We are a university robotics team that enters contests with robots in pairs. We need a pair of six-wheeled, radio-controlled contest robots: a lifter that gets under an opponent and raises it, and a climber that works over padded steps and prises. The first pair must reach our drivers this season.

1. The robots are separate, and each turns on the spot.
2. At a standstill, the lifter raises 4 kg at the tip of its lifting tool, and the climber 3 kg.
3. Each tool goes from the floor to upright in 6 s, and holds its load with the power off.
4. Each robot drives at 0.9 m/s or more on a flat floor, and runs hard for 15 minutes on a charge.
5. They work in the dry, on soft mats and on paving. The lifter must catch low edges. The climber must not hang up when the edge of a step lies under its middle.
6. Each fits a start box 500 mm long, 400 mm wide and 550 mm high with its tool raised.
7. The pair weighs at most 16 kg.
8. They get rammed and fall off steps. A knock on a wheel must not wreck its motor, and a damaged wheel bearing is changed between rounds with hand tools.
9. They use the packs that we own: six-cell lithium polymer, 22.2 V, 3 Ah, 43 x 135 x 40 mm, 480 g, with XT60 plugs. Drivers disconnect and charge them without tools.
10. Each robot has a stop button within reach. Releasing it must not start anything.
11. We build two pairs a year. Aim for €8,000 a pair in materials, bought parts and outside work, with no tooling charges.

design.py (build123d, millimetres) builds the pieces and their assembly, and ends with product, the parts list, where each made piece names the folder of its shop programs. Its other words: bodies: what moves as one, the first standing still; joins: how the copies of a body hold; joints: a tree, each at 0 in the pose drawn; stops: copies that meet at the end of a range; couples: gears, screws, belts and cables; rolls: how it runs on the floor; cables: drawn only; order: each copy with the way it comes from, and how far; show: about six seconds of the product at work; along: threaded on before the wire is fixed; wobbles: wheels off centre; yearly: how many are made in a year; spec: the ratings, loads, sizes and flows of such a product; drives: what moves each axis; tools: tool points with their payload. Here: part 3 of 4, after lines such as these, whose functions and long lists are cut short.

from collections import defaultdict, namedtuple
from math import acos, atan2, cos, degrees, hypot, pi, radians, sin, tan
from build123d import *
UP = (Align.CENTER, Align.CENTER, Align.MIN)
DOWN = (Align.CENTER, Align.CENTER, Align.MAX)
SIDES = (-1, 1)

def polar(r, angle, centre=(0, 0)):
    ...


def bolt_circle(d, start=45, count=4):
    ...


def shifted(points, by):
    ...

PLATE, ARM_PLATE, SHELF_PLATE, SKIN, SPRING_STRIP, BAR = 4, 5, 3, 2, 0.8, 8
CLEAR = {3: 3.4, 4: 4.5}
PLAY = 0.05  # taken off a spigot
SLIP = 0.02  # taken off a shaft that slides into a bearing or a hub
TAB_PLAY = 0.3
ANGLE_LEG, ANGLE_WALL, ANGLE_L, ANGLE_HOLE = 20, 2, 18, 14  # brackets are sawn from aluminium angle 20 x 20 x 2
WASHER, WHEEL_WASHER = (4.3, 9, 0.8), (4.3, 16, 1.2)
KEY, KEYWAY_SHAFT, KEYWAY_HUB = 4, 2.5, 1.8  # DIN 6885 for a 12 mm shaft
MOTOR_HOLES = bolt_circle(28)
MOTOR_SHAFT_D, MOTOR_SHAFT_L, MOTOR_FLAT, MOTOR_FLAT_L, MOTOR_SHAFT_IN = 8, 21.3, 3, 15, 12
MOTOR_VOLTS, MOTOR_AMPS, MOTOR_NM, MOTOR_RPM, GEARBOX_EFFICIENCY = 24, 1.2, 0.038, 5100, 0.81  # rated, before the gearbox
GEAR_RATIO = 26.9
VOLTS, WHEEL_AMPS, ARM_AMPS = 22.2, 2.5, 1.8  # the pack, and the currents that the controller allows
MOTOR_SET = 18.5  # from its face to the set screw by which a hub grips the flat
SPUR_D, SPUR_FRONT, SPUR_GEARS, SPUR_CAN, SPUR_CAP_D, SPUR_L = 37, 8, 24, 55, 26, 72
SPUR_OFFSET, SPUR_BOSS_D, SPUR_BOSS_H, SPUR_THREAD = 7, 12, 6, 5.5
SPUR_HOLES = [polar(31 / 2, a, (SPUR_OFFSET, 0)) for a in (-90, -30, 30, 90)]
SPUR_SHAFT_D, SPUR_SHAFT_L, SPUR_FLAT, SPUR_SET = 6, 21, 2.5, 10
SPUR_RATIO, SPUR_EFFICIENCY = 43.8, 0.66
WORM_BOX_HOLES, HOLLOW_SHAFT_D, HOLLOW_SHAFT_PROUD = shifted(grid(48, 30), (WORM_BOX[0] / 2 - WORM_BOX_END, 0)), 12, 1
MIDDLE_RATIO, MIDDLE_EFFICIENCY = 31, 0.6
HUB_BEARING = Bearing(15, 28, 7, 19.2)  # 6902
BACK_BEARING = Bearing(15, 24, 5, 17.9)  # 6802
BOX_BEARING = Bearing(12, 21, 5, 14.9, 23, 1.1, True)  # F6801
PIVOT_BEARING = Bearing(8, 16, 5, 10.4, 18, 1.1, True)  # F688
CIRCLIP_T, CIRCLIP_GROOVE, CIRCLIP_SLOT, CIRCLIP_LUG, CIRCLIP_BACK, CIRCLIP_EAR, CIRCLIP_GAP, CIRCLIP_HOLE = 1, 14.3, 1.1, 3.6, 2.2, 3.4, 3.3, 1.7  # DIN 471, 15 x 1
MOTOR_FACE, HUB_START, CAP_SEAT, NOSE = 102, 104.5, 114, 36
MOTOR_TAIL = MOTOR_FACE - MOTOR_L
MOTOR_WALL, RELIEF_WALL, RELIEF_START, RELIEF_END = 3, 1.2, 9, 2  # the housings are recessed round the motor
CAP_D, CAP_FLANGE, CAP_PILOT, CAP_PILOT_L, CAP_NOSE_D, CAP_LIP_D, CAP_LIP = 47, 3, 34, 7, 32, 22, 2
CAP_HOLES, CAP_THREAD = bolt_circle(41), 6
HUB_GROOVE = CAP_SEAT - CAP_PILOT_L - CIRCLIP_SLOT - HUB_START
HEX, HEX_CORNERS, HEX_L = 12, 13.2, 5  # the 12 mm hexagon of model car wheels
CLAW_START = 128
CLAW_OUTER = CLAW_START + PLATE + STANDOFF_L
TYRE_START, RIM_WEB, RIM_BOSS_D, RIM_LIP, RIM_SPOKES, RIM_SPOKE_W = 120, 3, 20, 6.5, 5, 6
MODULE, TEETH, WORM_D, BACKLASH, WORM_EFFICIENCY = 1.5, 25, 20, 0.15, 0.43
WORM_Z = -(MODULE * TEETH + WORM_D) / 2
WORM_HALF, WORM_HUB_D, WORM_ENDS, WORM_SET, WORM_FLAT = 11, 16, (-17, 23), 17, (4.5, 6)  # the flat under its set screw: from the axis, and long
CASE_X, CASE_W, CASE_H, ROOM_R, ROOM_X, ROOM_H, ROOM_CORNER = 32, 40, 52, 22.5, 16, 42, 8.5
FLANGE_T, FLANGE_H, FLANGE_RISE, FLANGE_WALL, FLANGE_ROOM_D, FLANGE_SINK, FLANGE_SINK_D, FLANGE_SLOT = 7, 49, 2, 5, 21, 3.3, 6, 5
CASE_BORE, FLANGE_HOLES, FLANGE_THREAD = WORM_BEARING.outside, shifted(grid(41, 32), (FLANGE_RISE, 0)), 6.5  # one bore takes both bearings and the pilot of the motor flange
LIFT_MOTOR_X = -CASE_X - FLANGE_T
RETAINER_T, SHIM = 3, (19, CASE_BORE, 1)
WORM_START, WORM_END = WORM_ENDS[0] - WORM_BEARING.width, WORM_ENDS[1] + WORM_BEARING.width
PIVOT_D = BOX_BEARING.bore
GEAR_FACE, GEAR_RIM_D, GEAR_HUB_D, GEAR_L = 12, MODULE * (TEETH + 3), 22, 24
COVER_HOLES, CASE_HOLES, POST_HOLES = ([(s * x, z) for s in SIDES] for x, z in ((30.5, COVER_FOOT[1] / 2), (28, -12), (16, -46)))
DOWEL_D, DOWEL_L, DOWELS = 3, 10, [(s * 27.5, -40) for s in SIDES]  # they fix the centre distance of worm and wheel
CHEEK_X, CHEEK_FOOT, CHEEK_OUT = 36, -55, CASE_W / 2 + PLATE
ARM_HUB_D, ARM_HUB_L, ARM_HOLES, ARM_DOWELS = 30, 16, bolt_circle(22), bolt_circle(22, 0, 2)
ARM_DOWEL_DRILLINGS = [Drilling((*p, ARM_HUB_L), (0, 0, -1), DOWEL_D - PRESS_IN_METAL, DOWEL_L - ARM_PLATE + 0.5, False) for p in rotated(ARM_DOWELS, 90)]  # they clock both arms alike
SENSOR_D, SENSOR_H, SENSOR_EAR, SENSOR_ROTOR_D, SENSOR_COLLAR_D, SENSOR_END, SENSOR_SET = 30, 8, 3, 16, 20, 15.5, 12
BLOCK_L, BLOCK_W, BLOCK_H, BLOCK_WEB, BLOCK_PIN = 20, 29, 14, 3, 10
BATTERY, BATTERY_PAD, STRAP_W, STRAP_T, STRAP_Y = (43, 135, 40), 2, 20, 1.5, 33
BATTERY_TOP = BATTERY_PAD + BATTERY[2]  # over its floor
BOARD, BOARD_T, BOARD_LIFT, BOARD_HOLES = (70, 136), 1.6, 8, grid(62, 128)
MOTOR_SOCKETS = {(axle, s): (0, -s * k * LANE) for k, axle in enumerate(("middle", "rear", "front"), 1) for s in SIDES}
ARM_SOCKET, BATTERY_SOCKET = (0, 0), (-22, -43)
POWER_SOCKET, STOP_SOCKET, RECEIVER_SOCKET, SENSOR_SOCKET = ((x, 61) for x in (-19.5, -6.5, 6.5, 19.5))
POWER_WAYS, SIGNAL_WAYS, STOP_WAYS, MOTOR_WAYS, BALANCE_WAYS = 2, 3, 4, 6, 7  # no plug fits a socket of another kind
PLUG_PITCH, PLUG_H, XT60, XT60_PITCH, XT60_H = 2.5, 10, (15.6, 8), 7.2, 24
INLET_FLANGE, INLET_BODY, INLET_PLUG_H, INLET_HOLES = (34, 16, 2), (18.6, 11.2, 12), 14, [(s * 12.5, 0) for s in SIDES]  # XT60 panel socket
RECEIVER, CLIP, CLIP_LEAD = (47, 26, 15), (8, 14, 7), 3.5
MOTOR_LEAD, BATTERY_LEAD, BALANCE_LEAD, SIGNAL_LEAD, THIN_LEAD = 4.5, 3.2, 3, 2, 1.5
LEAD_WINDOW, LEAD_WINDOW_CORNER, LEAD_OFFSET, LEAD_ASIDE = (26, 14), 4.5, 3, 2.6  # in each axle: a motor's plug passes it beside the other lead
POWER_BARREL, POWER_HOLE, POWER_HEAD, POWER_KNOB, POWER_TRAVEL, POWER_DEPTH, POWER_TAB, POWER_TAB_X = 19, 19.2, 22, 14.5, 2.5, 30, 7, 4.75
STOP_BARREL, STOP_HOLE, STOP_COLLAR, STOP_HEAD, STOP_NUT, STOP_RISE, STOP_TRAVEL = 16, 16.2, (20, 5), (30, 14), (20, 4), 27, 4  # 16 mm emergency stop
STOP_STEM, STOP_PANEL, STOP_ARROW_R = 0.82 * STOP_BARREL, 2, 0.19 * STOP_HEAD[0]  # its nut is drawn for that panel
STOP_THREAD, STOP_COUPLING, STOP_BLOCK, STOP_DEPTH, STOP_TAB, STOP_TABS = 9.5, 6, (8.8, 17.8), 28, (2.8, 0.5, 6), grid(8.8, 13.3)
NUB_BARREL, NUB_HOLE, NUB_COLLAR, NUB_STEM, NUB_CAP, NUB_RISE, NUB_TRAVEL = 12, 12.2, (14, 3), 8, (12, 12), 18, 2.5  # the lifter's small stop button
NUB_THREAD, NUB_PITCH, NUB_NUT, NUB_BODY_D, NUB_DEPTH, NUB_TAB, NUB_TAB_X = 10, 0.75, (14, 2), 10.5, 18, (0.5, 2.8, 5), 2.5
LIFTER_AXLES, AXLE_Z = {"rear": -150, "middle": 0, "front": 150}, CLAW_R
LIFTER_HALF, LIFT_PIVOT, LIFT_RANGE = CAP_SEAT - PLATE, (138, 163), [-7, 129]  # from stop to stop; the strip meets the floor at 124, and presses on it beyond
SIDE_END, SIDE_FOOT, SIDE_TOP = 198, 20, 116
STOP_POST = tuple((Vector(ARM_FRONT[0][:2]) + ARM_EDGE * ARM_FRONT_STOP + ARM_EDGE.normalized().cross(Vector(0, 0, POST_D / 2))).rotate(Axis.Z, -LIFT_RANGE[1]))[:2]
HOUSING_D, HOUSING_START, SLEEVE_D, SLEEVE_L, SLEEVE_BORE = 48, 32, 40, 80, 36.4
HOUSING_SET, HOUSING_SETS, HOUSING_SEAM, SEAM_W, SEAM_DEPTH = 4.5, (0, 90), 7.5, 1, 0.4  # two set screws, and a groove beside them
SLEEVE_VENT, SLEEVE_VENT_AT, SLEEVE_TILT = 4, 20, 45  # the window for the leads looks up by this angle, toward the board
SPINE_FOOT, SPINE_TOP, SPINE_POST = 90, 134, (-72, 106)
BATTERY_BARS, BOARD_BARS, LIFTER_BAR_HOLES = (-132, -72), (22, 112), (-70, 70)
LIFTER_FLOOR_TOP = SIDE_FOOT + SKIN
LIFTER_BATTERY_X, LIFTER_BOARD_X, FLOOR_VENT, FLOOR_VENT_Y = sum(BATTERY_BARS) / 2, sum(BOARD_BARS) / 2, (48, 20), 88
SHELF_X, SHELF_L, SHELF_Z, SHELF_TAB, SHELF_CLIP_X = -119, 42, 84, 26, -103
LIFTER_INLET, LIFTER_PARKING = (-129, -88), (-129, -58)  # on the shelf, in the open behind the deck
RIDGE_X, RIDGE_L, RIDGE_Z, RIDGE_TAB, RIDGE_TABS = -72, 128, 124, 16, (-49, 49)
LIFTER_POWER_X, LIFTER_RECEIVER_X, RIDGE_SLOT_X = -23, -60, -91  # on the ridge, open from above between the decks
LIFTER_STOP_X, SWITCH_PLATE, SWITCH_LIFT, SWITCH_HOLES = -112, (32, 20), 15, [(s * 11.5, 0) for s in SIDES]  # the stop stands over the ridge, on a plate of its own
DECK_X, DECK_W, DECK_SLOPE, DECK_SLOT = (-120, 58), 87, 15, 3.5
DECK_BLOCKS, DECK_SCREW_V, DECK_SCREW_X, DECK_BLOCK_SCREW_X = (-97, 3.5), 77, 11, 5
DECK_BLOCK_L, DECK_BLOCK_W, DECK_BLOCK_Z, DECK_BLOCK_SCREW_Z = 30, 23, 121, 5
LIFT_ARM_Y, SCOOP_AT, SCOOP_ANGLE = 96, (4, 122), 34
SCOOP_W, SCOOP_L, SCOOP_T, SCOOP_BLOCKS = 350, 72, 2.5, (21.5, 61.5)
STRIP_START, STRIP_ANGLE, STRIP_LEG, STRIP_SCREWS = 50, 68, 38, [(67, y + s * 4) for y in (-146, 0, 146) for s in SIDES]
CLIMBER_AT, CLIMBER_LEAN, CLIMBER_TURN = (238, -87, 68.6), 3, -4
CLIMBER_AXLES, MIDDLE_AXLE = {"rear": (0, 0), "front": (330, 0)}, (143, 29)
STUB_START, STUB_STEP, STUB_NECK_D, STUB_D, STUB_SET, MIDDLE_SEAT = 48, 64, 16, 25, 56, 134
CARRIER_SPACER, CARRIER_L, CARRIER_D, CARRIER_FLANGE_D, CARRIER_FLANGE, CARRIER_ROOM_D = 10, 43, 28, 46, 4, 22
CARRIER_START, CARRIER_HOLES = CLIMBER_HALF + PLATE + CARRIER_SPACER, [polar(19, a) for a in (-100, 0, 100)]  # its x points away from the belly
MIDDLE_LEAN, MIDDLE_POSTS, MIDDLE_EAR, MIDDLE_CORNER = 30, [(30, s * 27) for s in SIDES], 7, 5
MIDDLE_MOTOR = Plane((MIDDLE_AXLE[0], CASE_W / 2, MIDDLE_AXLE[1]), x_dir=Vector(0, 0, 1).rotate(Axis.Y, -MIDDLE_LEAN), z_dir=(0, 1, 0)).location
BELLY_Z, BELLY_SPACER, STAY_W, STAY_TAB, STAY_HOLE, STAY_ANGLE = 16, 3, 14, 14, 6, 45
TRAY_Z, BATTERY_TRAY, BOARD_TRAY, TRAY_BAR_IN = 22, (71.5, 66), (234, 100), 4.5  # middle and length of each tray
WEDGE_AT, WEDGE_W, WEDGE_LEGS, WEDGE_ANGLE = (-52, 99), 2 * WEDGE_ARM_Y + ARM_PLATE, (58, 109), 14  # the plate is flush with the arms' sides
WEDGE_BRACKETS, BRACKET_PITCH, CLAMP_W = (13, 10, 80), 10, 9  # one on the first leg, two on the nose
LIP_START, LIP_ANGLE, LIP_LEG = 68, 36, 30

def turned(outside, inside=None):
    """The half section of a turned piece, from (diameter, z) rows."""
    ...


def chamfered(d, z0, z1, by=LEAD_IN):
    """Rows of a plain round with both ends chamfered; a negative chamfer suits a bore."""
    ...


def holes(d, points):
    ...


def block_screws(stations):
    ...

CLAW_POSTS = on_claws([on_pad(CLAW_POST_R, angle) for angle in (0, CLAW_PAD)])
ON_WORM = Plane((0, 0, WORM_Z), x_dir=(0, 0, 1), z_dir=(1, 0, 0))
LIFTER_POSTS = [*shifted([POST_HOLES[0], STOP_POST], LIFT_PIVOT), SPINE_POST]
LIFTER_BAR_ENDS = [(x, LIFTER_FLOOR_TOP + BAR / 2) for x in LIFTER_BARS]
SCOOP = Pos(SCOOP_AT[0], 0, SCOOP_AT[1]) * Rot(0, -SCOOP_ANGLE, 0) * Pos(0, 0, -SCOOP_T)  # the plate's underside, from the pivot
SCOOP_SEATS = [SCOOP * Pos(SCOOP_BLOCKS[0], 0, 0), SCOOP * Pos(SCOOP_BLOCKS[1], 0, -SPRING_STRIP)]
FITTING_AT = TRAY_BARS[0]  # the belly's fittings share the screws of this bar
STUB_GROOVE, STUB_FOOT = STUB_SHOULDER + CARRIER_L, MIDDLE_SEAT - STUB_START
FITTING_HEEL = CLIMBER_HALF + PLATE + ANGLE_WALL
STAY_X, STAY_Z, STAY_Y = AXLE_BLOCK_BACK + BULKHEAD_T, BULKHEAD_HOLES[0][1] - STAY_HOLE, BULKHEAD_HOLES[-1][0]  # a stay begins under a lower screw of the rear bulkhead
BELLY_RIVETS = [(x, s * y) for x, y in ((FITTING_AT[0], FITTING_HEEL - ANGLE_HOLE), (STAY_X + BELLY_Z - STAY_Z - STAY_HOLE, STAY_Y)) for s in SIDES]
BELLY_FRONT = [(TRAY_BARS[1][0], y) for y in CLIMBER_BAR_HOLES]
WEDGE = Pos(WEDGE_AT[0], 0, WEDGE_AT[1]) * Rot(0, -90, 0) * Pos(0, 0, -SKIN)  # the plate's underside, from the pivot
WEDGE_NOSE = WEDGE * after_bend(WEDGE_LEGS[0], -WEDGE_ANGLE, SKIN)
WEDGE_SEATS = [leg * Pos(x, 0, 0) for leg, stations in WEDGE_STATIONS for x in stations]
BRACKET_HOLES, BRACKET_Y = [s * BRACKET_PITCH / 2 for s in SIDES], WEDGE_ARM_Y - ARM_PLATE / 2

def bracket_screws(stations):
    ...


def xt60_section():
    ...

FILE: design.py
def make_pack_socket():
    """An XT60 panel socket with the pack's plug in it."""
    with BuildPart() as socket:
        with BuildSketch():
            RectangleRounded(*INLET_FLANGE[:2], 4)
            holes(CLEAR[3], INLET_HOLES)
        extrude(amount=INLET_FLANGE[2])
        with BuildSketch():
            RectangleRounded(*INLET_BODY[:2], 2)
        extrude(amount=-INLET_BODY[2])
        extrude(xt60_section(), INLET_PLUG_H)
    return socket.part


def make_power_body():
    with BuildPart() as body:
        revolve(turned([(POWER_BARREL - 2, -POWER_DEPTH), (POWER_BARREL - 2, -16), (POWER_BARREL, -16), (POWER_BARREL, 0), (POWER_HEAD, 0), (POWER_HEAD, 1.2), (POWER_HEAD - 1.6, 2)]), Axis.Z)
        with Locations(*[(k * POWER_TAB_X, 0, -POWER_DEPTH) for k in (-1, 0, 1)]):
            Box(0.5, 2.8, POWER_TAB, align=DOWN)
        with Locations((0, 0, -0.6 - POWER_TRAVEL)):
            Cylinder(POWER_KNOB / 2 + 0.1, 9, align=UP, mode=Mode.SUBTRACT)
    return body.part


def make_power_knob():
    with BuildPart() as knob:
        revolve(turned(chamfered(POWER_KNOB, -0.5, 2.3, 0.25)), Axis.Z)
    return knob.part


def make_panel_nut(barrel, flats, high):
    with BuildPart() as nut:
        with BuildSketch():
            RegularPolygon(flats / 2, 6, major_radius=False)
            holes(barrel + 0.08, [(0, 0)])
        extrude(amount=-high)
    return nut.part


def make_small_stop_body():
    with BuildPart() as body:
        revolve(turned([(NUB_BODY_D, -NUB_DEPTH), (NUB_BODY_D, -NUB_THREAD), (NUB_BARREL, -NUB_THREAD), (NUB_BARREL, 0), (NUB_COLLAR[0], 0), *chamfered(NUB_COLLAR[0], 0, NUB_COLLAR[1], 1)[2:]]), Axis.Z)
        with Locations(*[(s * NUB_TAB_X, 0, -NUB_DEPTH) for s in SIDES]):
            Box(*NUB_TAB, align=DOWN)
        with Locations((0, 0, -NUB_TRAVEL - 0.1)):
            Cylinder(NUB_STEM / 2 + 0.1, NUB_RISE, align=UP, mode=Mode.SUBTRACT)
    return body.part


def make_small_stop_knob():
    with BuildPart() as knob:
        with Locations((0, 0, NUB_RISE)):
            Cylinder(NUB_CAP[0] / 2, NUB_CAP[1], align=DOWN)
        fillet(knob.edges().group_by(Axis.Z)[-1], NUB_CAP[0] / 2 - 0.5)
        Cylinder(NUB_STEM / 2, NUB_CAP[1], align=UP)
    return knob.part


def make_stop_body():
    with BuildPart() as body:
        Cylinder(STOP_COLLAR[0] / 2, STOP_COLLAR[1], align=UP)
        fillet(body.edges().group_by(Axis.Z)[-1], 1.2)
        Cylinder(STOP_BARREL / 2, STOP_THREAD, align=DOWN)
        Cylinder(STOP_STEM / 2 + 0.15, STOP_RISE, align=UP, mode=Mode.SUBTRACT)
    return body.part


def make_stop_knob():
    with BuildPart() as knob:
        with Locations((0, 0, STOP_RISE)):
            Cylinder(STOP_HEAD[0] / 2, STOP_HEAD[1], align=DOWN)
        fillet(knob.edges().group_by(Axis.Z)[-1], STOP_HEAD[1] / 2)
        fillet(knob.edges().group_by(Axis.Z)[0], 1.5)
        with Locations((0, 0, STOP_COLLAR[1] - 0.8)):
            Cylinder(STOP_STEM / 2, STOP_HEAD[1], align=UP)
        with BuildSketch(Plane.XY.offset(STOP_RISE)):  # arrows that show the way to turn
            for a in (0, 120, 240):
                SlotArc(CenterArc((0, 0), STOP_ARROW_R, a, 60), 0.035 * STOP_HEAD[0])
                with Locations(Pos(polar(STOP_ARROW_R, a)) * Rot(0, 0, a + 30)):
                    RegularPolygon(0.07 * STOP_HEAD[0], 3)
        extrude(amount=-0.7, mode=Mode.SUBTRACT)
    return knob.part


def make_stop_nut():
    with BuildPart() as nut:
        with BuildSketch(Plane.XY.offset(-STOP_PANEL)):
            Circle(STOP_NUT[0] / 2)
            holes(2, bolt_circle(STOP_NUT[0], 0, 12))
            holes(STOP_BARREL, [(0, 0)])
        extrude(amount=-STOP_NUT[1])
    return nut.part


def make_stop_contacts():
    with BuildPart() as contacts:
        with BuildSketch(Plane.XY.offset(-STOP_THREAD)):
            RectangleRounded(STOP_COLLAR[0], STOP_COLLAR[0], 2)
        extrude(amount=-STOP_COUPLING)
        with Locations(*[(s * STOP_BLOCK[0] / 2, 0, -STOP_THREAD) for s in SIDES]):
            Box(STOP_BLOCK[0] - TAB_PLAY, STOP_BLOCK[1], STOP_DEPTH - STOP_THREAD, align=DOWN)
        with Locations(*[(*p, -STOP_DEPTH) for p in STOP_TABS]):
            Box(*STOP_TAB, align=DOWN)
    return contacts.part


# ================================================================ layout, in the order of assembly

places, bodies = defaultdict(list), {"lifter": [], "climber": []}
joins, joints, stops, couples, drives, cables = [], [], [], [], [], []
X, Y, Z = Vector(1, 0, 0), Vector(0, 1, 0), Vector(0, 0, 1)


def frame(origin, z_dir, x_dir=X):
    return Plane(origin, x_dir=x_dir, z_dir=z_dir).location


def point(place, at=(0, 0, 0)):
    return [round(v, 4) for v in (place * Pos(at)).position]


def heading(place, way=Z):
    return [round(v, 7) for v in (place * Pos(way)).position - place.position]


def upright(y, thickness=PLATE):
    """Stands a flat piece up along the robot, with its middle at y."""
    return Pos(0, y + thickness / 2, 0) * Rot(90, 0, 0)


def outward(x, y, z):
    """A place whose z points away from the robot's middle plane."""
    return frame((x, y, z), Y if y > 0 else -Y, Z)


def put(body, piece, *spots, way=Z, travel=30):
    """Enters copies of a piece, and gives the step that puts them in; way is in the piece's coordinates."""
    names = [f"{piece}-{len(places[piece]) + k + 1}" for k in range(len(spots))]
    places[piece] += spots
    bodies.setdefault(body, []).extend(names)
    return {"put": names, "from": heading(spots[0], way), "travel": travel}


def together(*steps):
    return {**steps[0], "put": [name for step in steps for name in step["put"]]}


def group(name, steps, way, travel):
    return [{"group": name, "steps": [{"put": steps[0]["put"]}, *steps[1:]] if "put" in steps[0] else steps}, {"put": ["@" + name], "from": way, "travel": travel}]


def last(piece, but=0):
    return f"{piece}-{len(places[piece]) - but}"


def hinge(name, on, place, way=Z, **more):
    joints.append({"name": name, "type": "hinge", "on": on, "moves": name, "at": point(place), "axis": heading(place, way), **more})


def cable(body, place, d, finish, corners):
    """A lead through the corners, each rounded to three diameters."""
    corners, radius = [Vector(c) for c in corners], 3 * d
    ways = [(b - a).normalized() for a, b in zip(corners, corners[1:])]
    run = [(corners[0], ways[0])]
    for corner, before, after in zip(corners[1:], ways, ways[1:]):
        back = radius * tan(radians(before.get_angle(after) / 2))
        run += [(at, way) for at, way in ((corner - before * back, before), (corner + after * back, after)) if (at - run[-1][0]).length > 1]
    run.append((corners[-1], ways[-1]))
    cables.append({"d": d, "finish": finish, "through": [[body, point(place, at), heading(place, way)] for at, way in run]})


def bearing(kind, fixed, moving, place, pressed_into=None, way=Z):
    step = together(put(fixed, f"{kind} bearing outer ring", place, way=way, travel=20), put(moving, f"{kind} bearing inner ring", place))
    if pressed_into:
        joins.append([step["put"][0], last(pressed_into), "press"])
    return step


def plate_bearing(kind, size, robot, arm, box, y, plate):
    """A flanged bearing, pressed into a plate from its inner face at y; the shaft slides into it."""
    return bearing(kind, robot, arm, box * outward(0, y, 0) * Pos(0, 0, -size.flange), plate, way=-Z)


def set_screw(body, place, flat, z, length=4):
    """A set screw whose tip bears on a flat of the shaft that lies along the z of place."""
    return put(body, f"Set screw M4x{length}", place * frame((flat + length, 0, z), X, Z), travel=20)


def drive(joint, by, ratio, amps, efficiency):
    rated = MOTOR_NM * ratio * efficiency
    drives.append({"joint": joint, "by": by, "rated": round(rated, 2), "peak": round(rated * amps / MOTOR_AMPS, 2), "speed": int(6 * MOTOR_RPM * VOLTS / MOTOR_VOLTS / ratio)})


def motor_steps(robot, wheel, unit, housing, start, axis, **more):
    """A housing with its gearmotor; unit lies on the middle plane with z along the axle, outward."""
    face = unit * Pos(0, 0, MOTOR_FACE)
    steps = [put(robot, housing, unit * Pos(0, 0, start), way=-Z),
             together(put(robot, "Wheel motor case", face, way=-Z, travel=130), put(wheel, "Wheel motor shaft", face)),
             put(robot, "Button screw M3x8", *[face * Pos(*p, MOTOR_WALL) for p in MOTOR_HOLES])]
    joints.append({"name": wheel, "type": "hinge", "on": robot, "moves": wheel, "at": point(unit, (0, 0, CAP_SEAT)), "axis": axis, **more})
    drive(wheel, steps[1]["put"], GEAR_RATIO, WHEEL_AMPS, GEARBOX_EFFICIENCY)
    return group(f"{wheel} drive", steps, heading(unit), 40)


def hub_steps(robot, wheel, unit, hub, screw):
    """The cartridge is pressed together on the bench, where no force goes through the balls: the hub against a sleeve
    under the outer bearing's inner ring, the back bearing by a flat tool on both its rings. It then slides on to the motor's shaft."""
    cap, seat, root = "Bearing cap", unit * Pos(0, 0, CAP_SEAT), unit * Pos(0, 0, HUB_START)
    steps = [put(robot, cap, seat), bearing("Hub", robot, wheel, seat * Pos(0, 0, NOSE - HUB_BEARING.width), cap), put(wheel, hub, root, travel=50),
             bearing("Back", robot, wheel, seat * Pos(0, 0, -CAP_PILOT_L), cap, way=-Z),
             {"put": put(wheel, "Circlip", root * Pos(0, 0, HUB_GROOVE + CIRCLIP_SLOT - CIRCLIP_T))["put"], "in_place": "opened"}]
    joins.extend([last(f"{kind} bearing inner ring"), last(hub), "press"] for kind in ("Hub", "Back"))
    return [*group(f"{wheel} cartridge", steps, heading(unit), 30), put(robot, screw, *[seat * Pos(*p, CAP_FLANGE) for p in CAP_HOLES]), set_screw(wheel, unit, MOTOR_FLAT, MOTOR_FACE + MOTOR_SET)]

def claw_wheel_steps(wheel, x, s, colours):
    posts = shifted(CLAW_POSTS, (x, AXLE_Z))
    colours = ["Black"] * (len(posts) - len(colours)) + colours
    inner, outer = CLAW_START + PLATE, CLAW_OUTER
    steps = [put(wheel, "Inner claw plate", Pos(x, 0, AXLE_Z) * upright(s * (inner - PLATE / 2))),
             together(*[put(wheel, f"{colour} standoff", outward(a, s * inner, b)) for colour, (a, b) in zip(colours, posts)]),
             put(wheel, "Button screw M3x10", *[frame((a, s * CLAW_START, b), -s * Y) for a, b in posts]),
             put(wheel, "Claw plate", Pos(x, 0, AXLE_Z) * upright(s * (outer + PLATE / 2)), way=-s * Z),
             put(wheel, "Button screw M3x10", *[outward(a, s * (outer + PLATE), b) for a, b in posts])]
    return [put(wheel, "Claw drum", outward(x, s * CLAW_START, AXLE_Z), travel=50), *group(wheel, steps, [0, s, 0], 60), put(wheel, "Wheel washer", outward(x, s * (outer + PLATE), AXLE_Z)),
            put(wheel, "Wheel screw", outward(x, s * (outer + PLATE + WHEEL_WASHER[2]), AXLE_Z))]


def worm_box_steps(robot, arm, box, shaft, arm_y, swing):
    """Gear case, worm with its bearings, motor, and the pivot shaft with its wheel; box lies at the pivot."""
    worm, on_worm, on_shaft = f"{arm} worm", box * ON_WORM.location, box * frame((0, 0, 0), Y, Z)
    face = on_worm * Pos(0, 0, LIFT_MOTOR_X)
    steps = [put(robot, "Gear case", box)]
    for s in SIDES:
        steps += [put(robot, "Dowel", *[box * outward(x, s * (CHEEK_OUT - DOWEL_L), z) for x, z in DOWELS], travel=10)]
        joins.extend([dowel, last("Gear case"), "press"] for dowel in steps[-1]["put"])
    motor = together(put(robot, "Arm motor case", face), put(worm, "Arm motor shaft", face))
    pressed = lambda end, s: {**bearing("Worm", robot, worm, on_worm * frame((0, 0, end), s * Z), way=s * Z), "travel": 60}
    spindle = [put(worm, "Worm shaft", on_worm), pressed(WORM_ENDS[0], -1), put(worm, "Worm", on_worm, travel=60), set_screw(worm, on_worm, WORM_FLAT[0], WORM_SET), pressed(WORM_ENDS[1], 1)]
    joins.extend([piece, last("Worm shaft"), "press"] for piece in (last("Worm bearing inner ring", 1), last("Worm"), last("Worm bearing inner ring")))
    steps += group(f"{arm} motor", [motor, put(robot, "Motor flange", face), put(robot, "Cap screw M3x8", *[face * Pos(*p, FLANGE_T - FLANGE_SINK) for p in SPUR_HOLES]),
                                    *group(worm, spindle, heading(on_worm), 30), set_screw(worm, face, SPUR_FLAT, SPUR_SET)], heading(on_worm, -Z), 80)
    steps += [put(robot, "Cap screw M3x12", *[face * frame((*p, 0), -Z) for p in FLANGE_HOLES], travel=90),
              put(robot, "Shim", on_worm * Pos(0, 0, WORM_END)), put(robot, "Bearing retainer", on_worm * Pos(0, 0, CASE_X)),
              put(robot, "Button screw M3x8", *[on_worm * Pos(*p, CASE_X + RETAINER_T) for p in FLANGE_HOLES])]
    key = on_shaft * frame((PIVOT_D / 2 - KEYWAY_SHAFT, 0, 0), X, Z)
    steps += group(f"{arm} shaft", [put(arm, shaft, on_shaft), put(arm, "Wheel key", key), put(arm, "Worm wheel", on_shaft, travel=140),
                                    *[put(arm, "Gear spacer", on_shaft * frame((0, 0, s * GEAR_L / 2), s * Z), travel=120) for s in SIDES]], heading(box), 40)
    steps += [put(robot, "Gear cover", box * Rot(90, 0, 0), way=Y, travel=40)]
    hinge(arm, robot, box, Y, range=swing, after={"apart.slide": APART})
    hinge(worm, robot, on_worm)
    couples.append({"follows": worm, "drive": arm, "ratio": TEETH, "between": [last("Worm"), last("Worm wheel")]})
    drive(arm, motor["put"], SPUR_RATIO * TEETH, ARM_AMPS, SPUR_EFFICIENCY * WORM_EFFICIENCY)
    return steps


def arm_steps(robot, arm, box, s, plate, arm_y, post, posts):
    """All that goes on one side of a worm box: screws, posts, the angle sensor on the left, and an arm on its hub."""
    wall = lambda spots, out=0: [box * outward(x, s * (CHEEK_OUT + out), z) for x, z in spots]
    steps = [put(robot, "Button screw M3x10", *wall(CASE_HOLES if s > 0 else [*CASE_HOLES, *COVER_HOLES]))]
    if s > 0:
        sensor = box * frame((0, CHEEK_OUT, 0), Y, -X)
        steps += [together(put(robot, "Angle sensor body", sensor, travel=110), put(arm, "Angle sensor rotor", sensor * Rot(0, 0, 90))), put(robot, "Button screw M3x14", *wall(COVER_HOLES, SENSOR_EAR)),
                  put(arm, "Set screw M4x4", sensor * frame((0, (PIVOT_D - SLIP) / 2 + 4, SENSOR_SET), Y))]
    hub = box * outward(0, s * (arm_y - ARM_PLATE / 2 - ARM_HUB_L), 0)
    key_top = PIVOT_D / 2 - KEYWAY_SHAFT + KEY
    pinned = [put(arm, "Arm hub", hub), put(arm, "Dowel", *[hub * Pos(*hole.at[:2], ARM_HUB_L + ARM_PLATE - DOWEL_L) for hole in ARM_DOWEL_DRILLINGS], travel=10)]
    joins.extend([dowel, last("Arm hub"), "press"] for dowel in pinned[1]["put"])
    return steps + [put(robot, "Stud", *wall(posts, 8)), put(robot, post, *wall(posts)),
                    put(arm, "Hub key", hub * frame((key_top - KEY, 0, ARM_HUB_L / 2), X, Z)), *group(f"{arm} hub {s + 2}", pinned, heading(hub), 45),
                    set_screw(arm, hub, key_top, ARM_HUB_L / 2, 6), put(arm, plate, box * upright(s * arm_y, ARM_PLATE), way=-s * Z),
                    put(arm, "Button screw M3x12", *[hub * Pos(*p, ARM_HUB_L + ARM_PLATE) for p in ARM_HOLES])]


def block_steps(arm, box):
    """Clevis blocks on both arms of the scoop, each pinned by a screw from outside."""
    spots = [[box * seat * Pos(0, s * LIFT_ARM_Y, 0) * Rot(0, 0, 90 - 90 * s) for seat in SCOOP_SEATS] for s in SIDES]
    return [*[put(arm, "Blade block", *pair) for pair in zip(*spots)], *[put(arm, "Block screw", *[p * frame((0, BLOCK_W / 2, -BLOCK_PIN), Y) for p in side]) for side in spots]]


def bolted(body, screw, heads, grip):
    """Screws with their heads at these places, and a lock nut under each."""
    return [put(body, screw, *heads), put(body, "Lock nut M3", *[head * frame((0, 0, -grip), -Z) for head in heads], travel=8)]


def wedge_steps(arm, box):
    """Three brackets inside each arm, then the plate on their feet, with the lip on its face."""
    steps, nose = [], box * WEDGE_NOSE
    for s in SIDES:
        strips = [box * seat * frame((0, s * WEDGE_W / 2, -ANGLE_HOLE), s * Y) for seat in WEDGE_SEATS]
        steps += [put(arm, "Wedge bracket", *[box * seat * frame((0, s * BRACKET_Y, 0), s * X, -s * Y) for seat in WEDGE_SEATS], way=X), put(arm, "Clamp strip", *strips),
                  *bolted(arm, "Bracket screw", [strip * Pos(x, 0, SKIN) for strip in strips for x in BRACKET_HOLES], SKIN + ARM_PLATE + ANGLE_WALL)]
    steps += [put(arm, "Wedge plate", box * WEDGE), put(arm, "Wedge lip", nose * Pos(LIP_START, 0, SKIN))]
    for leg, station, face in zip((box * WEDGE, nose, nose), WEDGE_BRACKETS, (SKIN, SKIN, SKIN + SPRING_STRIP)):
        steps += bolted(arm, "Button screw M3x10", [leg * Pos(*p, face) for p in bracket_screws([station])], face + ANGLE_WALL)
    return steps


def tyre_steps(wheel, unit, size, seat):
    rim, web = unit * Pos(0, 0, TYRE_START), unit * Pos(0, 0, seat + HEX_L + RIM_WEB)
    return [together(put(wheel, f"{size} rim", rim, travel=50), put(wheel, f"{size} tyre", rim)), put(wheel, "Washer M4", web, travel=60), put(wheel, "Cap screw M4x10", web * Pos(0, 0, WASHER[2]), travel=60)]


def middle_motor_steps(robot, wheel, here):
    face, axle = here * MIDDLE_MOTOR, here * frame((MIDDLE_AXLE[0], 0, MIDDLE_AXLE[1]), Y, -Z)
    motor = together(put(robot, "Middle motor case", face, way=-Z), put(wheel, "Middle motor shaft", axle * Pos(0, 0, CASE_W / 2)))
    steps = [put(robot, "Motor plate", face), put(robot, "Short post", *[face * Pos(*p, PLATE) for p in MIDDLE_POSTS]), put(robot, "Button screw M4x12", *[face * frame((*p, 0), -Z) for p in MIDDLE_POSTS]),
             motor, put(robot, "Cap screw M4x10", *[face * Pos(*p, PLATE) for p in WORM_BOX_HOLES], travel=60), put(wheel, "Middle axle", axle, travel=110)]
    hinge(wheel, robot, axle)
    drive(wheel, motor["put"], MIDDLE_RATIO, WHEEL_AMPS, MIDDLE_EFFICIENCY)
    return group("middle drive", steps, heading(axle), 160)


def middle_hub_steps(robot, wheel, unit, s):
    """A hub in its carrier, which stands off the side plate on three spacers; the x of unit points to the belly."""
    carrier, root = unit * Rot(0, 0, 180) * Pos(0, 0, CARRIER_START), unit * Pos(0, 0, STUB_START)
    steps = [put(robot, "Hub carrier", carrier), bearing("Back", robot, wheel, carrier, "Hub carrier", way=-Z), put(wheel, "Middle hub", root, way=-Z, travel=70),
             bearing("Back", robot, wheel, carrier * Pos(0, 0, CARRIER_L - BACK_BEARING.width), "Hub carrier"), {"put": put(wheel, "Circlip", root * Pos(0, 0, STUB_GROOVE))["put"], "in_place": "opened"}]
    joins.extend([last("Back bearing inner ring", but), last("Middle hub"), "press"] for but in (0, 1))
    return [put(robot, "Carrier spacer", *[carrier * Pos(*p, -CARRIER_SPACER) for p in CARRIER_HOLES]), *group(f"middle cartridge {s + 2}", steps, heading(unit), 50),
            *bolted(robot, "Cap screw M3x25", [carrier * Pos(*p, CARRIER_FLANGE) for p in CARRIER_HOLES], CARRIER_FLANGE + CARRIER_SPACER + PLATE)]


def belly_steps(robot, here):
    """The belly plate, with its fittings and stays on it, goes on over the pack's tray."""
    foot = BELLY_Z - ANGLE_WALL
    steps = [put(robot, "Belly plate", here * Pos(0, 0, BELLY_Z)), put(robot, "Belly fitting", *[here * frame((FITTING_AT[0], s * FITTING_HEEL, foot), -s * X, -s * Y) for s in SIDES], way=-Y),
             put(robot, "Axle stay", *[here * frame((STAY_X, s * STAY_Y, STAY_Z), X, Z) for s in SIDES], way=-X),
             put(robot, "Belly rivet", *[here * Pos(*p, foot) for p in BELLY_RIVETS], way=-Z), put(robot, "Rivet washer", *[here * Pos(*p, BELLY_Z + SHELF_PLATE) for p in BELLY_RIVETS])]
    joins.extend([washer, rivet, "press"] for rivet, washer in zip(*(step["put"] for step in steps[-2:])))
    return [put(robot, "Belly spacer", *[here * frame((*p, TRAY_Z), -Z) for p in BELLY_FRONT]), *group("belly", steps, heading(here, -Z), 70),
            put(robot, "Button screw M3x14", *[here * frame((*p, BELLY_Z), -Z) for p in BELLY_FRONT]),
            *[put(robot, "Button screw M4x14", here * outward(FITTING_AT[0], s * FITTING_HEEL, FITTING_AT[1])) for s in SIDES],
            put(robot, "Cap screw M4x14", *[here * frame((STAY_X + SKIN, s * STAY_Y, STAY_Z + STAY_HOLE), X, Z) for s in SIDES])]


def battery_steps(robot, place, floor):
    steps = [stuck_on(robot, "Battery pad", place, floor), put(robot, "Battery", place * Pos(0, 0, BATTERY_PAD), travel=50),
             {"put": put(robot, "Battery strap", *[place * Pos(0, s * STRAP_Y, 0) for s in SIDES])["put"], "in_place": "tied"}]
    joins.extend([strap, last("Battery"), "tie"] for strap in steps[-1]["put"])  # closed by hook and loop, and opened to change the pack
    return steps


def board_steps(robot, place):
    """The board on its standoffs; place lies on top of the floor."""
    board, top = place * Pos(0, 0, BOARD_LIFT), BOARD_T
    steps = [put(robot, "Board standoff", *[place * Pos(p) for p in BOARD_HOLES]), put(robot, "Button screw M3x6", *[place * frame((*p, -SKIN), -Z) for p in BOARD_HOLES])]
    bare = put(robot, "Control board", board)
    plugs = together(put(robot, "Motor plug", *[board * Pos(*p, top) for p in (*MOTOR_SOCKETS.values(), ARM_SOCKET)]),
                     put(robot, "Signal plug", *[board * Pos(*p, top) for p in (RECEIVER_SOCKET, SENSOR_SOCKET)]),
                     *[put(robot, plug, board * Pos(*p, top)) for plug, p in (("Stop plug", STOP_SOCKET), ("Power plug", POWER_SOCKET), ("Battery plug", BATTERY_SOCKET))])
    joins.extend([plug, last("Control board"), "solder"] for plug in plugs["put"])  # only the socket is soldered; its plug is drawn in one with it
    return steps + group(f"{robot} board", [bare, plugs], heading(board), 30) + [put(robot, "Button screw M3x5", *[board * Pos(*p, top) for p in BOARD_HOLES])]


def button_steps(robot, button, place, nut_under, travel):
    """The power button or a stop button, in a panel whose face lies at place."""
    knob = f"{robot} {button.split()[-1].lower()}"
    joints.append({"name": knob, "type": "slide", "on": robot, "moves": knob, "at": point(place), "axis": heading(place, -Z), "range": [0, travel]})
    steps = [together(put(robot, f"{button} button body", place, travel=50), put(knob, f"{button} button knob", place)), put(robot, f"{button} button nut", place * Pos(0, 0, -nut_under), way=-Z, travel=45)]
    return steps + ([put(robot, "Stop button contacts", place, way=-Z)] if button == "Stop" else [])


def inlet_steps(robot, place, parking, panel, thickness):
    """The pack's plug and its balance plug, both outside: pulled, they isolate the robot and go to the charger."""
    return [put(robot, "Pack socket", place), put(robot, "Button screw M3x12", *[place * Pos(*p, INLET_FLANGE[2]) for p in INLET_HOLES]),
            put(robot, "Lock nut M3", *[place * frame((*p, -thickness), -Z) for p in INLET_HOLES], travel=15), stuck_on(robot, "Balance plug", parking, panel)]


def stuck_on(robot, piece, place, on):
    joins.append([(step := put(robot, piece, place))["put"][0], last(on), "glue"])  # double-sided foam tape, which isn't drawn
    return step


def plugged(board_x, floor, socket, height, dx=0, dy=0, plug=PLUG_H):
    """The last two corners of a lead: over its plug at that height, and the plug."""
    x, y = board_x + socket[0] + dx, socket[1] + dy
    return [(x, y, height), (x, y, floor + BOARD_LIFT + BOARD_T + plug)]


POWER_PINS, STOP_PINS = ((ways - 1) * PLUG_PITCH / 2 for ways in (POWER_WAYS, STOP_WAYS))  # a button's two leads take the outer pins
APART, BACK_OFF = 700, 400
TOPPLE = 35
STANDOFF_COLOURS = {"rear": ["Silver", "Blue", "Red"], "middle": ["Silver", "Silver", "Black"], "front": ["Blue", "Blue"]}  # the last ones of each right wheel; the others are black


def wheel_name(robot, axle, s):
    return f"{robot} {axle} {'left' if s > 0 else 'right'}"


def lay_lifter():
    robot, arm, here = "lifter", "lift", Location()
    box, through = Pos(LIFT_PIVOT[0], 0, LIFT_PIVOT[1]), [POST_HOLES[0], (SPINE_POST[0] - LIFT_PIVOT[0], SPINE_POST[1] - LIFT_PIVOT[1])]
    unit = lambda axle, s: frame((LIFTER_AXLES[axle], 0, AXLE_Z), s * Y, Z if axle == "rear" else -Z)
    side = lambda s: [put(robot, "Lifter side", upright(s * (LIFTER_HALF + PLATE / 2))), plate_bearing("Pivot", PIVOT_BEARING, robot, arm, box, s * LIFTER_HALF, "Lifter side")]
    side_screws = lambda s: put(robot, "Button screw M4x14", *[outward(x, s * CAP_SEAT, z) for x, z in (*LIFTER_POSTS, *LIFTER_BAR_ENDS)])
    cartridges = lambda s: [step for axle in LIFTER_AXLES for step in hub_steps(robot, wheel_name(robot, axle, s), unit(axle, s), "Claw hub", "Button screw M3x12")]
    to_board = {axle: -1 if x > LIFTER_BOARD_X else 1 for axle, x in LIFTER_AXLES.items()}
    windows = {axle: Vector(t * cos(radians(SLEEVE_TILT)), 0, sin(radians(SLEEVE_TILT))) for axle, t in to_board.items()}

    def spine(s):
        steps = [put(robot, "Spine", upright(s * (CASE_W + PLATE) / 2)), plate_bearing("Box", BOX_BEARING, robot, arm, box, s * CASE_W / 2, "Spine"),
                 put(robot, "Deck block", *[frame((x, s * CHEEK_OUT, DECK_BLOCK_Z), s * X, s * Y) for x in DECK_BLOCKS], way=X),
                 put(robot, "Button screw M3x10", *[frame((x + t * DECK_BLOCK_SCREW_X, s * CASE_W / 2, DECK_BLOCK_Z + DECK_BLOCK_SCREW_Z), -s * Y) for x in DECK_BLOCKS for t in SIDES]),
                 put(robot, "Long post", box * outward(STOP_POST[0], s * CHEEK_OUT, STOP_POST[1])), put(robot, "Button screw M4x14", box * frame((STOP_POST[0], s * CASE_W / 2, STOP_POST[1]), -s * Y))]
        landings[s] = last("Long post")
        return group(f"spine {s + 2}", steps, [0, s, 0], 110)

    order, landings = side(1), {}
    for axle, x in LIFTER_AXLES.items():
        steps = [put(robot, "Tail sleeve", frame((x, 0, AXLE_Z), -to_board[axle] * Y, windows[axle]))]
        for s in SIDES:
            steps += motor_steps(robot, wheel_name(robot, axle, s), unit(axle, s), "Motor housing", HOUSING_START, [0, 1, 0], **({"after": {"apart.slide": APART}} if axle == "front" else {}))
        steps += [put(robot, "Set screw M4x4", unit(axle, s) * Rot(0, 0, a) * frame((SLEEVE_D / 2 - PLAY / 2 + 4, 0, HOUSING_START + HOUSING_SET), X, Z), travel=8) for s in SIDES for a in HOUSING_SETS]
        order += group(f"lifter {axle} axle", steps, [0, -1, 0], 40)
    order += cartridges(1)
    core = worm_box_steps(robot, arm, box, "Lift shaft", LIFT_ARM_Y, LIFT_RANGE) + spine(1)
    ridge_top, shelf_top = RIDGE_Z + SHELF_PLATE, SHELF_Z + SHELF_PLATE
    over = Pos(LIFTER_STOP_X, 0, ridge_top)
    panel = over * Pos(0, 0, SWITCH_LIFT + SKIN)
    stop = [put(robot, "Switch plate", over * Pos(0, 0, SWITCH_LIFT)), *button_steps(robot, "Small stop", panel * Rot(0, 0, 90), SKIN, NUB_TRAVEL)]
    ridge = [put(robot, "Ridge", Pos(RIDGE_X, 0, RIDGE_Z)), *button_steps(robot, "Power", Pos(LIFTER_POWER_X, 0, ridge_top), SHELF_PLATE, POWER_TRAVEL),
             put(robot, "Switch spacer", *[over * Pos(p) for p in SWITCH_HOLES]), put(robot, "Button screw M3x8", *[over * frame((*p, -SHELF_PLATE), -Z) for p in SWITCH_HOLES]),
             *group("switch plate", stop, [0, 0, 1], 40), put(robot, "Switch screw", *[panel * Pos(p) for p in SWITCH_HOLES])]
    core += [put(robot, "Spine post", frame((SPINE_POST[0], CASE_W / 2, SPINE_POST[1]), -Y)), *group("ridge", ridge, [0, -1, 0], 60), *spine(-1)]
    for s in SIDES:
        core += [put(robot, "Button screw M4x12", box * outward(POST_HOLES[1][0], s * CHEEK_OUT, POST_HOLES[1][1])), *arm_steps(robot, arm, box, s, "Lift arm", LIFT_ARM_Y, "Long post", through)]
        stops.extend({"joint": arm, "at": end, "between": [last("Lift arm"), post]} for end, post in zip(LIFT_RANGE, (last("Long post", 1), landings[s])))
    order += [put(robot, "Floor bar", *[Pos(x, 0, z) for x, z in LIFTER_BAR_ENDS], way=-Z), *group("lift", core, [0, -1, 0], 250), side_screws(1)]
    shelf = [put(robot, "Shelf", Pos(SHELF_X, 0, SHELF_Z)), stuck_on(robot, "Cable clip", frame((SHELF_CLIP_X, 0, SHELF_Z), -Z), "Shelf"),
             *inlet_steps(robot, Pos(*LIFTER_INLET, shelf_top) * Rot(0, 0, 90), Pos(*LIFTER_PARKING, shelf_top), "Shelf", SHELF_PLATE)]
    order += [*group("shelf", shelf, [0, -1, 0], 250), *group("right side", side(-1), [0, -1, 0], 40), side_screws(-1), *cartridges(-1)]
    order += group("battery floor", [put(robot, "Battery floor", Pos(0, 0, SIDE_FOOT)), *battery_steps(robot, Pos(LIFTER_BATTERY_X, 0, LIFTER_FLOOR_TOP), "Battery floor")], [0, 0, -1], 60)
    order += group("board floor", [put(robot, "Board floor", Pos(0, 0, SIDE_FOOT)), *board_steps(robot, Pos(LIFTER_BOARD_X, 0, LIFTER_FLOOR_TOP))], [0, 0, -1], 60)
    below = lambda bars: [frame((x, y, SIDE_FOOT), -Z) for x in bars for y in LIFTER_BAR_HOLES]
    by_hand = [put(robot, piece, *below(BATTERY_BARS)) for piece in ("Cap screw M3x8", "Pack knob")]
    joins.extend([knob, screw, "press"] for screw, knob in zip(*(step["put"] for step in by_hand)))
    order += [*by_hand, put(robot, "Button screw M3x8", *below(BOARD_BARS)), stuck_on(robot, "Receiver", Pos(LIFTER_RECEIVER_X, 0, ridge_top), "Ridge")]
    for s in SIDES:
        slope = Pos(0, s * CAP_SEAT, SIDE_TOP) * Rot(90 + s * (90 - DECK_SLOPE), 0, 0) * Pos(0, 0, -SKIN * (s > 0))
        order += [put(robot, "Deck", slope, way=-s * Z), put(robot, "Button screw M3x8", *[slope * frame((x + t * DECK_SCREW_X, DECK_SCREW_V, SKIN * (s < 0)), -s * Z) for x in DECK_BLOCKS for t in SIDES])]
    scoop = box * SCOOP
    order += [*block_steps(arm, box), put(arm, "Scoop strip", scoop * Pos(STRIP_START, 0, -SPRING_STRIP), travel=40), put(arm, "Scoop plate", scoop, travel=50),
              put(arm, "Button screw M3x10", *[scoop * Pos(*p, SCOOP_T) for p in block_screws(SCOOP_BLOCKS)]), put(arm, "Button screw M3x8", *[scoop * Pos(*p, SCOOP_T) for p in STRIP_SCREWS]),
              put(arm, "Lock nut M3", *[scoop * frame((*p, -SPRING_STRIP), -Z) for p in STRIP_SCREWS], travel=15)]
    for axle, x in LIFTER_AXLES.items():
        for s in SIDES:
            order += claw_wheel_steps(wheel_name(robot, axle, s), x, s, STANDOFF_COLOURS[axle] if s < 0 else [])

    # Each lead to the board lies in a loop, long enough to plug it with the floor let down by 60
    to = lambda socket, height, **more: plugged(LIFTER_BOARD_X, LIFTER_FLOOR_TOP, socket, height, **more)
    clipped, high, low, reach = SHELF_Z - CLIP_LEAD, 83, 56, 29
    hairpin = lambda socket, x, top: [(x, socket[1], top), (x, socket[1], low), *to(socket, low)]
    for (axle, s), socket in MOTOR_SOCKETS.items():
        up, lane = windows[axle], socket[1]
        start = Vector(LIFTER_AXLES[axle], 0, AXLE_Z) + up.cross(Y) * s * LEAD_OFFSET
        corner = start - Y * s * LEAD_ASIDE
        out = corner + up * ((clipped if axle == "rear" else high) - corner.Z) / up.Z
        way = {"rear": [(-88, out.Y, clipped), (-55, lane, clipped), (0, lane, clipped), (20, lane, high)], "middle": [(58, lane, high)], "front": [(106, lane, high)]}[axle]
        cable(robot, here, MOTOR_LEAD, "black plastic", [start + Y * s * MOTOR_TAIL, corner, out, *way, *hairpin(socket, LIFTER_BOARD_X + to_board[axle] * reach, high)])
    tail, motor_z = LIFT_PIVOT[0] + LIFT_MOTOR_X - SPUR_L, LIFT_PIVOT[1] + WORM_Z + SPUR_OFFSET
    cable(robot, here, MOTOR_LEAD, "black plastic", [(tail, 0, motor_z), (tail - 14, 0, motor_z), (tail - 14, 0, 100), *hairpin(ARM_SOCKET, LIFTER_BOARD_X + reach, 100)])
    inlet_x, plug, lugs = LIFTER_INLET[0], shelf_top + INLET_PLUG_H, shelf_top - INLET_BODY[2]
    for s, z, finish, way in ((-1, 46, "red rubber", [(-100, -78, 65), (-45, -78, 65), (-25, -76, 86), (52, -52, 92), (68, -48, 132), (76, -82, 118), (66, -64, 84)]),
                              (1, 54, "black rubber", [(-100, -72, 65), (-45, -72, 65), (-25, -70, 84), (10, -70, 84), (60, -96, 66), (90, -96, 66), (90, -66, 66), (42, -66, 66)])):
        y = LIFTER_INLET[1] + s * XT60_PITCH / 2
        cable(robot, here, BATTERY_LEAD, finish, [(-90, -BATTERY[1] / 2, z), (-90, y, z), (-90, y, plug + 10), (inlet_x, y, plug + 10), (inlet_x, y, plug)])
        cable(robot, here, BATTERY_LEAD, finish, [(inlet_x, y, lugs), (inlet_x, y, 65), *way, *to(BATTERY_SOCKET, way[-1][2], dx=-s * XT60_PITCH / 2, plug=XT60_H)])
    parked = shelf_top + PLUG_H
    cable(robot, here, BALANCE_LEAD, "black plastic", [(-88, LIFTER_PARKING[1], LIFTER_FLOOR_TOP + BATTERY_TOP), (-88, LIFTER_PARKING[1], parked + 11), (*LIFTER_PARKING, parked + 11), (*LIFTER_PARKING, parked)])
    radio_x, radio_z = LIFTER_RECEIVER_X - RECEIVER[0] / 2, ridge_top + RECEIVER[2] / 2
    cable(robot, here, SIGNAL_LEAD, "white plastic", [(radio_x, 0, radio_z), (RIDGE_SLOT_X, 0, radio_z), (RIDGE_SLOT_X, 0, 95), (-60, -14, 95), (-5, -14, 95), (20, -14, 87.5), (58, -32, 87.5), (66, -40, 138), (84, -62, 130), (88, -84, 108),
                                                      (104, -40, 98), (104, 45, 98), (112, 80, 70), (84, 84, 56), *to(RECEIVER_SOCKET, 56)])
    cable(robot, here, SIGNAL_LEAD, "white plastic", [(LIFT_PIVOT[0], CHEEK_OUT + 4, LIFT_PIVOT[1] - SENSOR_D / 2), (LIFT_PIVOT[0], CHEEK_OUT + 4, 100), (130, 70, 92), (118, 100, 60), (96, 96, 52), *to(SENSOR_SOCKET, 52)])
    for k, t in enumerate(SIDES):
        x, y, under = LIFTER_STOP_X + t * 2 * NUB_TAB_X, 46 - 3 * k, SPINE_FOOT - 1.6
        tab = (LIFTER_STOP_X, -t * NUB_TAB_X, ridge_top + SWITCH_LIFT + SKIN - NUB_DEPTH - NUB_TAB[2])
        cable(robot, here, THIN_LEAD, "red plastic", [tab, (*tab[:2], tab[2] - 8), (x, tab[1], under + 10), (x, tab[1], under), (x, y, under), (96 - 3 * k, y, under), (96 - 3 * k, y, 62 + 3 * k), (70, y, 62 + 3 * k),
                                                      *to(STOP_SOCKET, 62 + 3 * k, dx=-t * STOP_PINS)])
        x, y, tab = LIFTER_POWER_X + k * POWER_TAB_X, 100 - 3 * k, ridge_top - POWER_DEPTH - POWER_TAB
        cable(robot, here, THIN_LEAD, "red plastic", [(x, 0, tab), (x, 0, tab - 5), (x, y, tab - 5), (40, y, tab - 5), (LIFTER_BOARD_X + POWER_SOCKET[0] + t * POWER_PINS, y, 56), *to(POWER_SOCKET, 56, dx=t * POWER_PINS)])
    cable(robot, here, THIN_LEAD, "black plastic", [(radio_x, 8, radio_z + 4), (radio_x - 8, 8, radio_z + 4), (radio_x - 20, 21, radio_z + 4), (-180, 21, radio_z + 2)])  # aerials
    cable(robot, here, THIN_LEAD, "black plastic", [(-44, -RECEIVER[1] / 2, radio_z + 5), (-44, -23, radio_z + 8), (20, -27, 146), (-40, -108, 122)])
    return order


CLIMBER = Pos(CLIMBER_AT) * Rot(0, 0, CLIMBER_TURN) * Rot(CLIMBER_LEAN, 0, 0) * frame((0, 0, 0), X, Z)
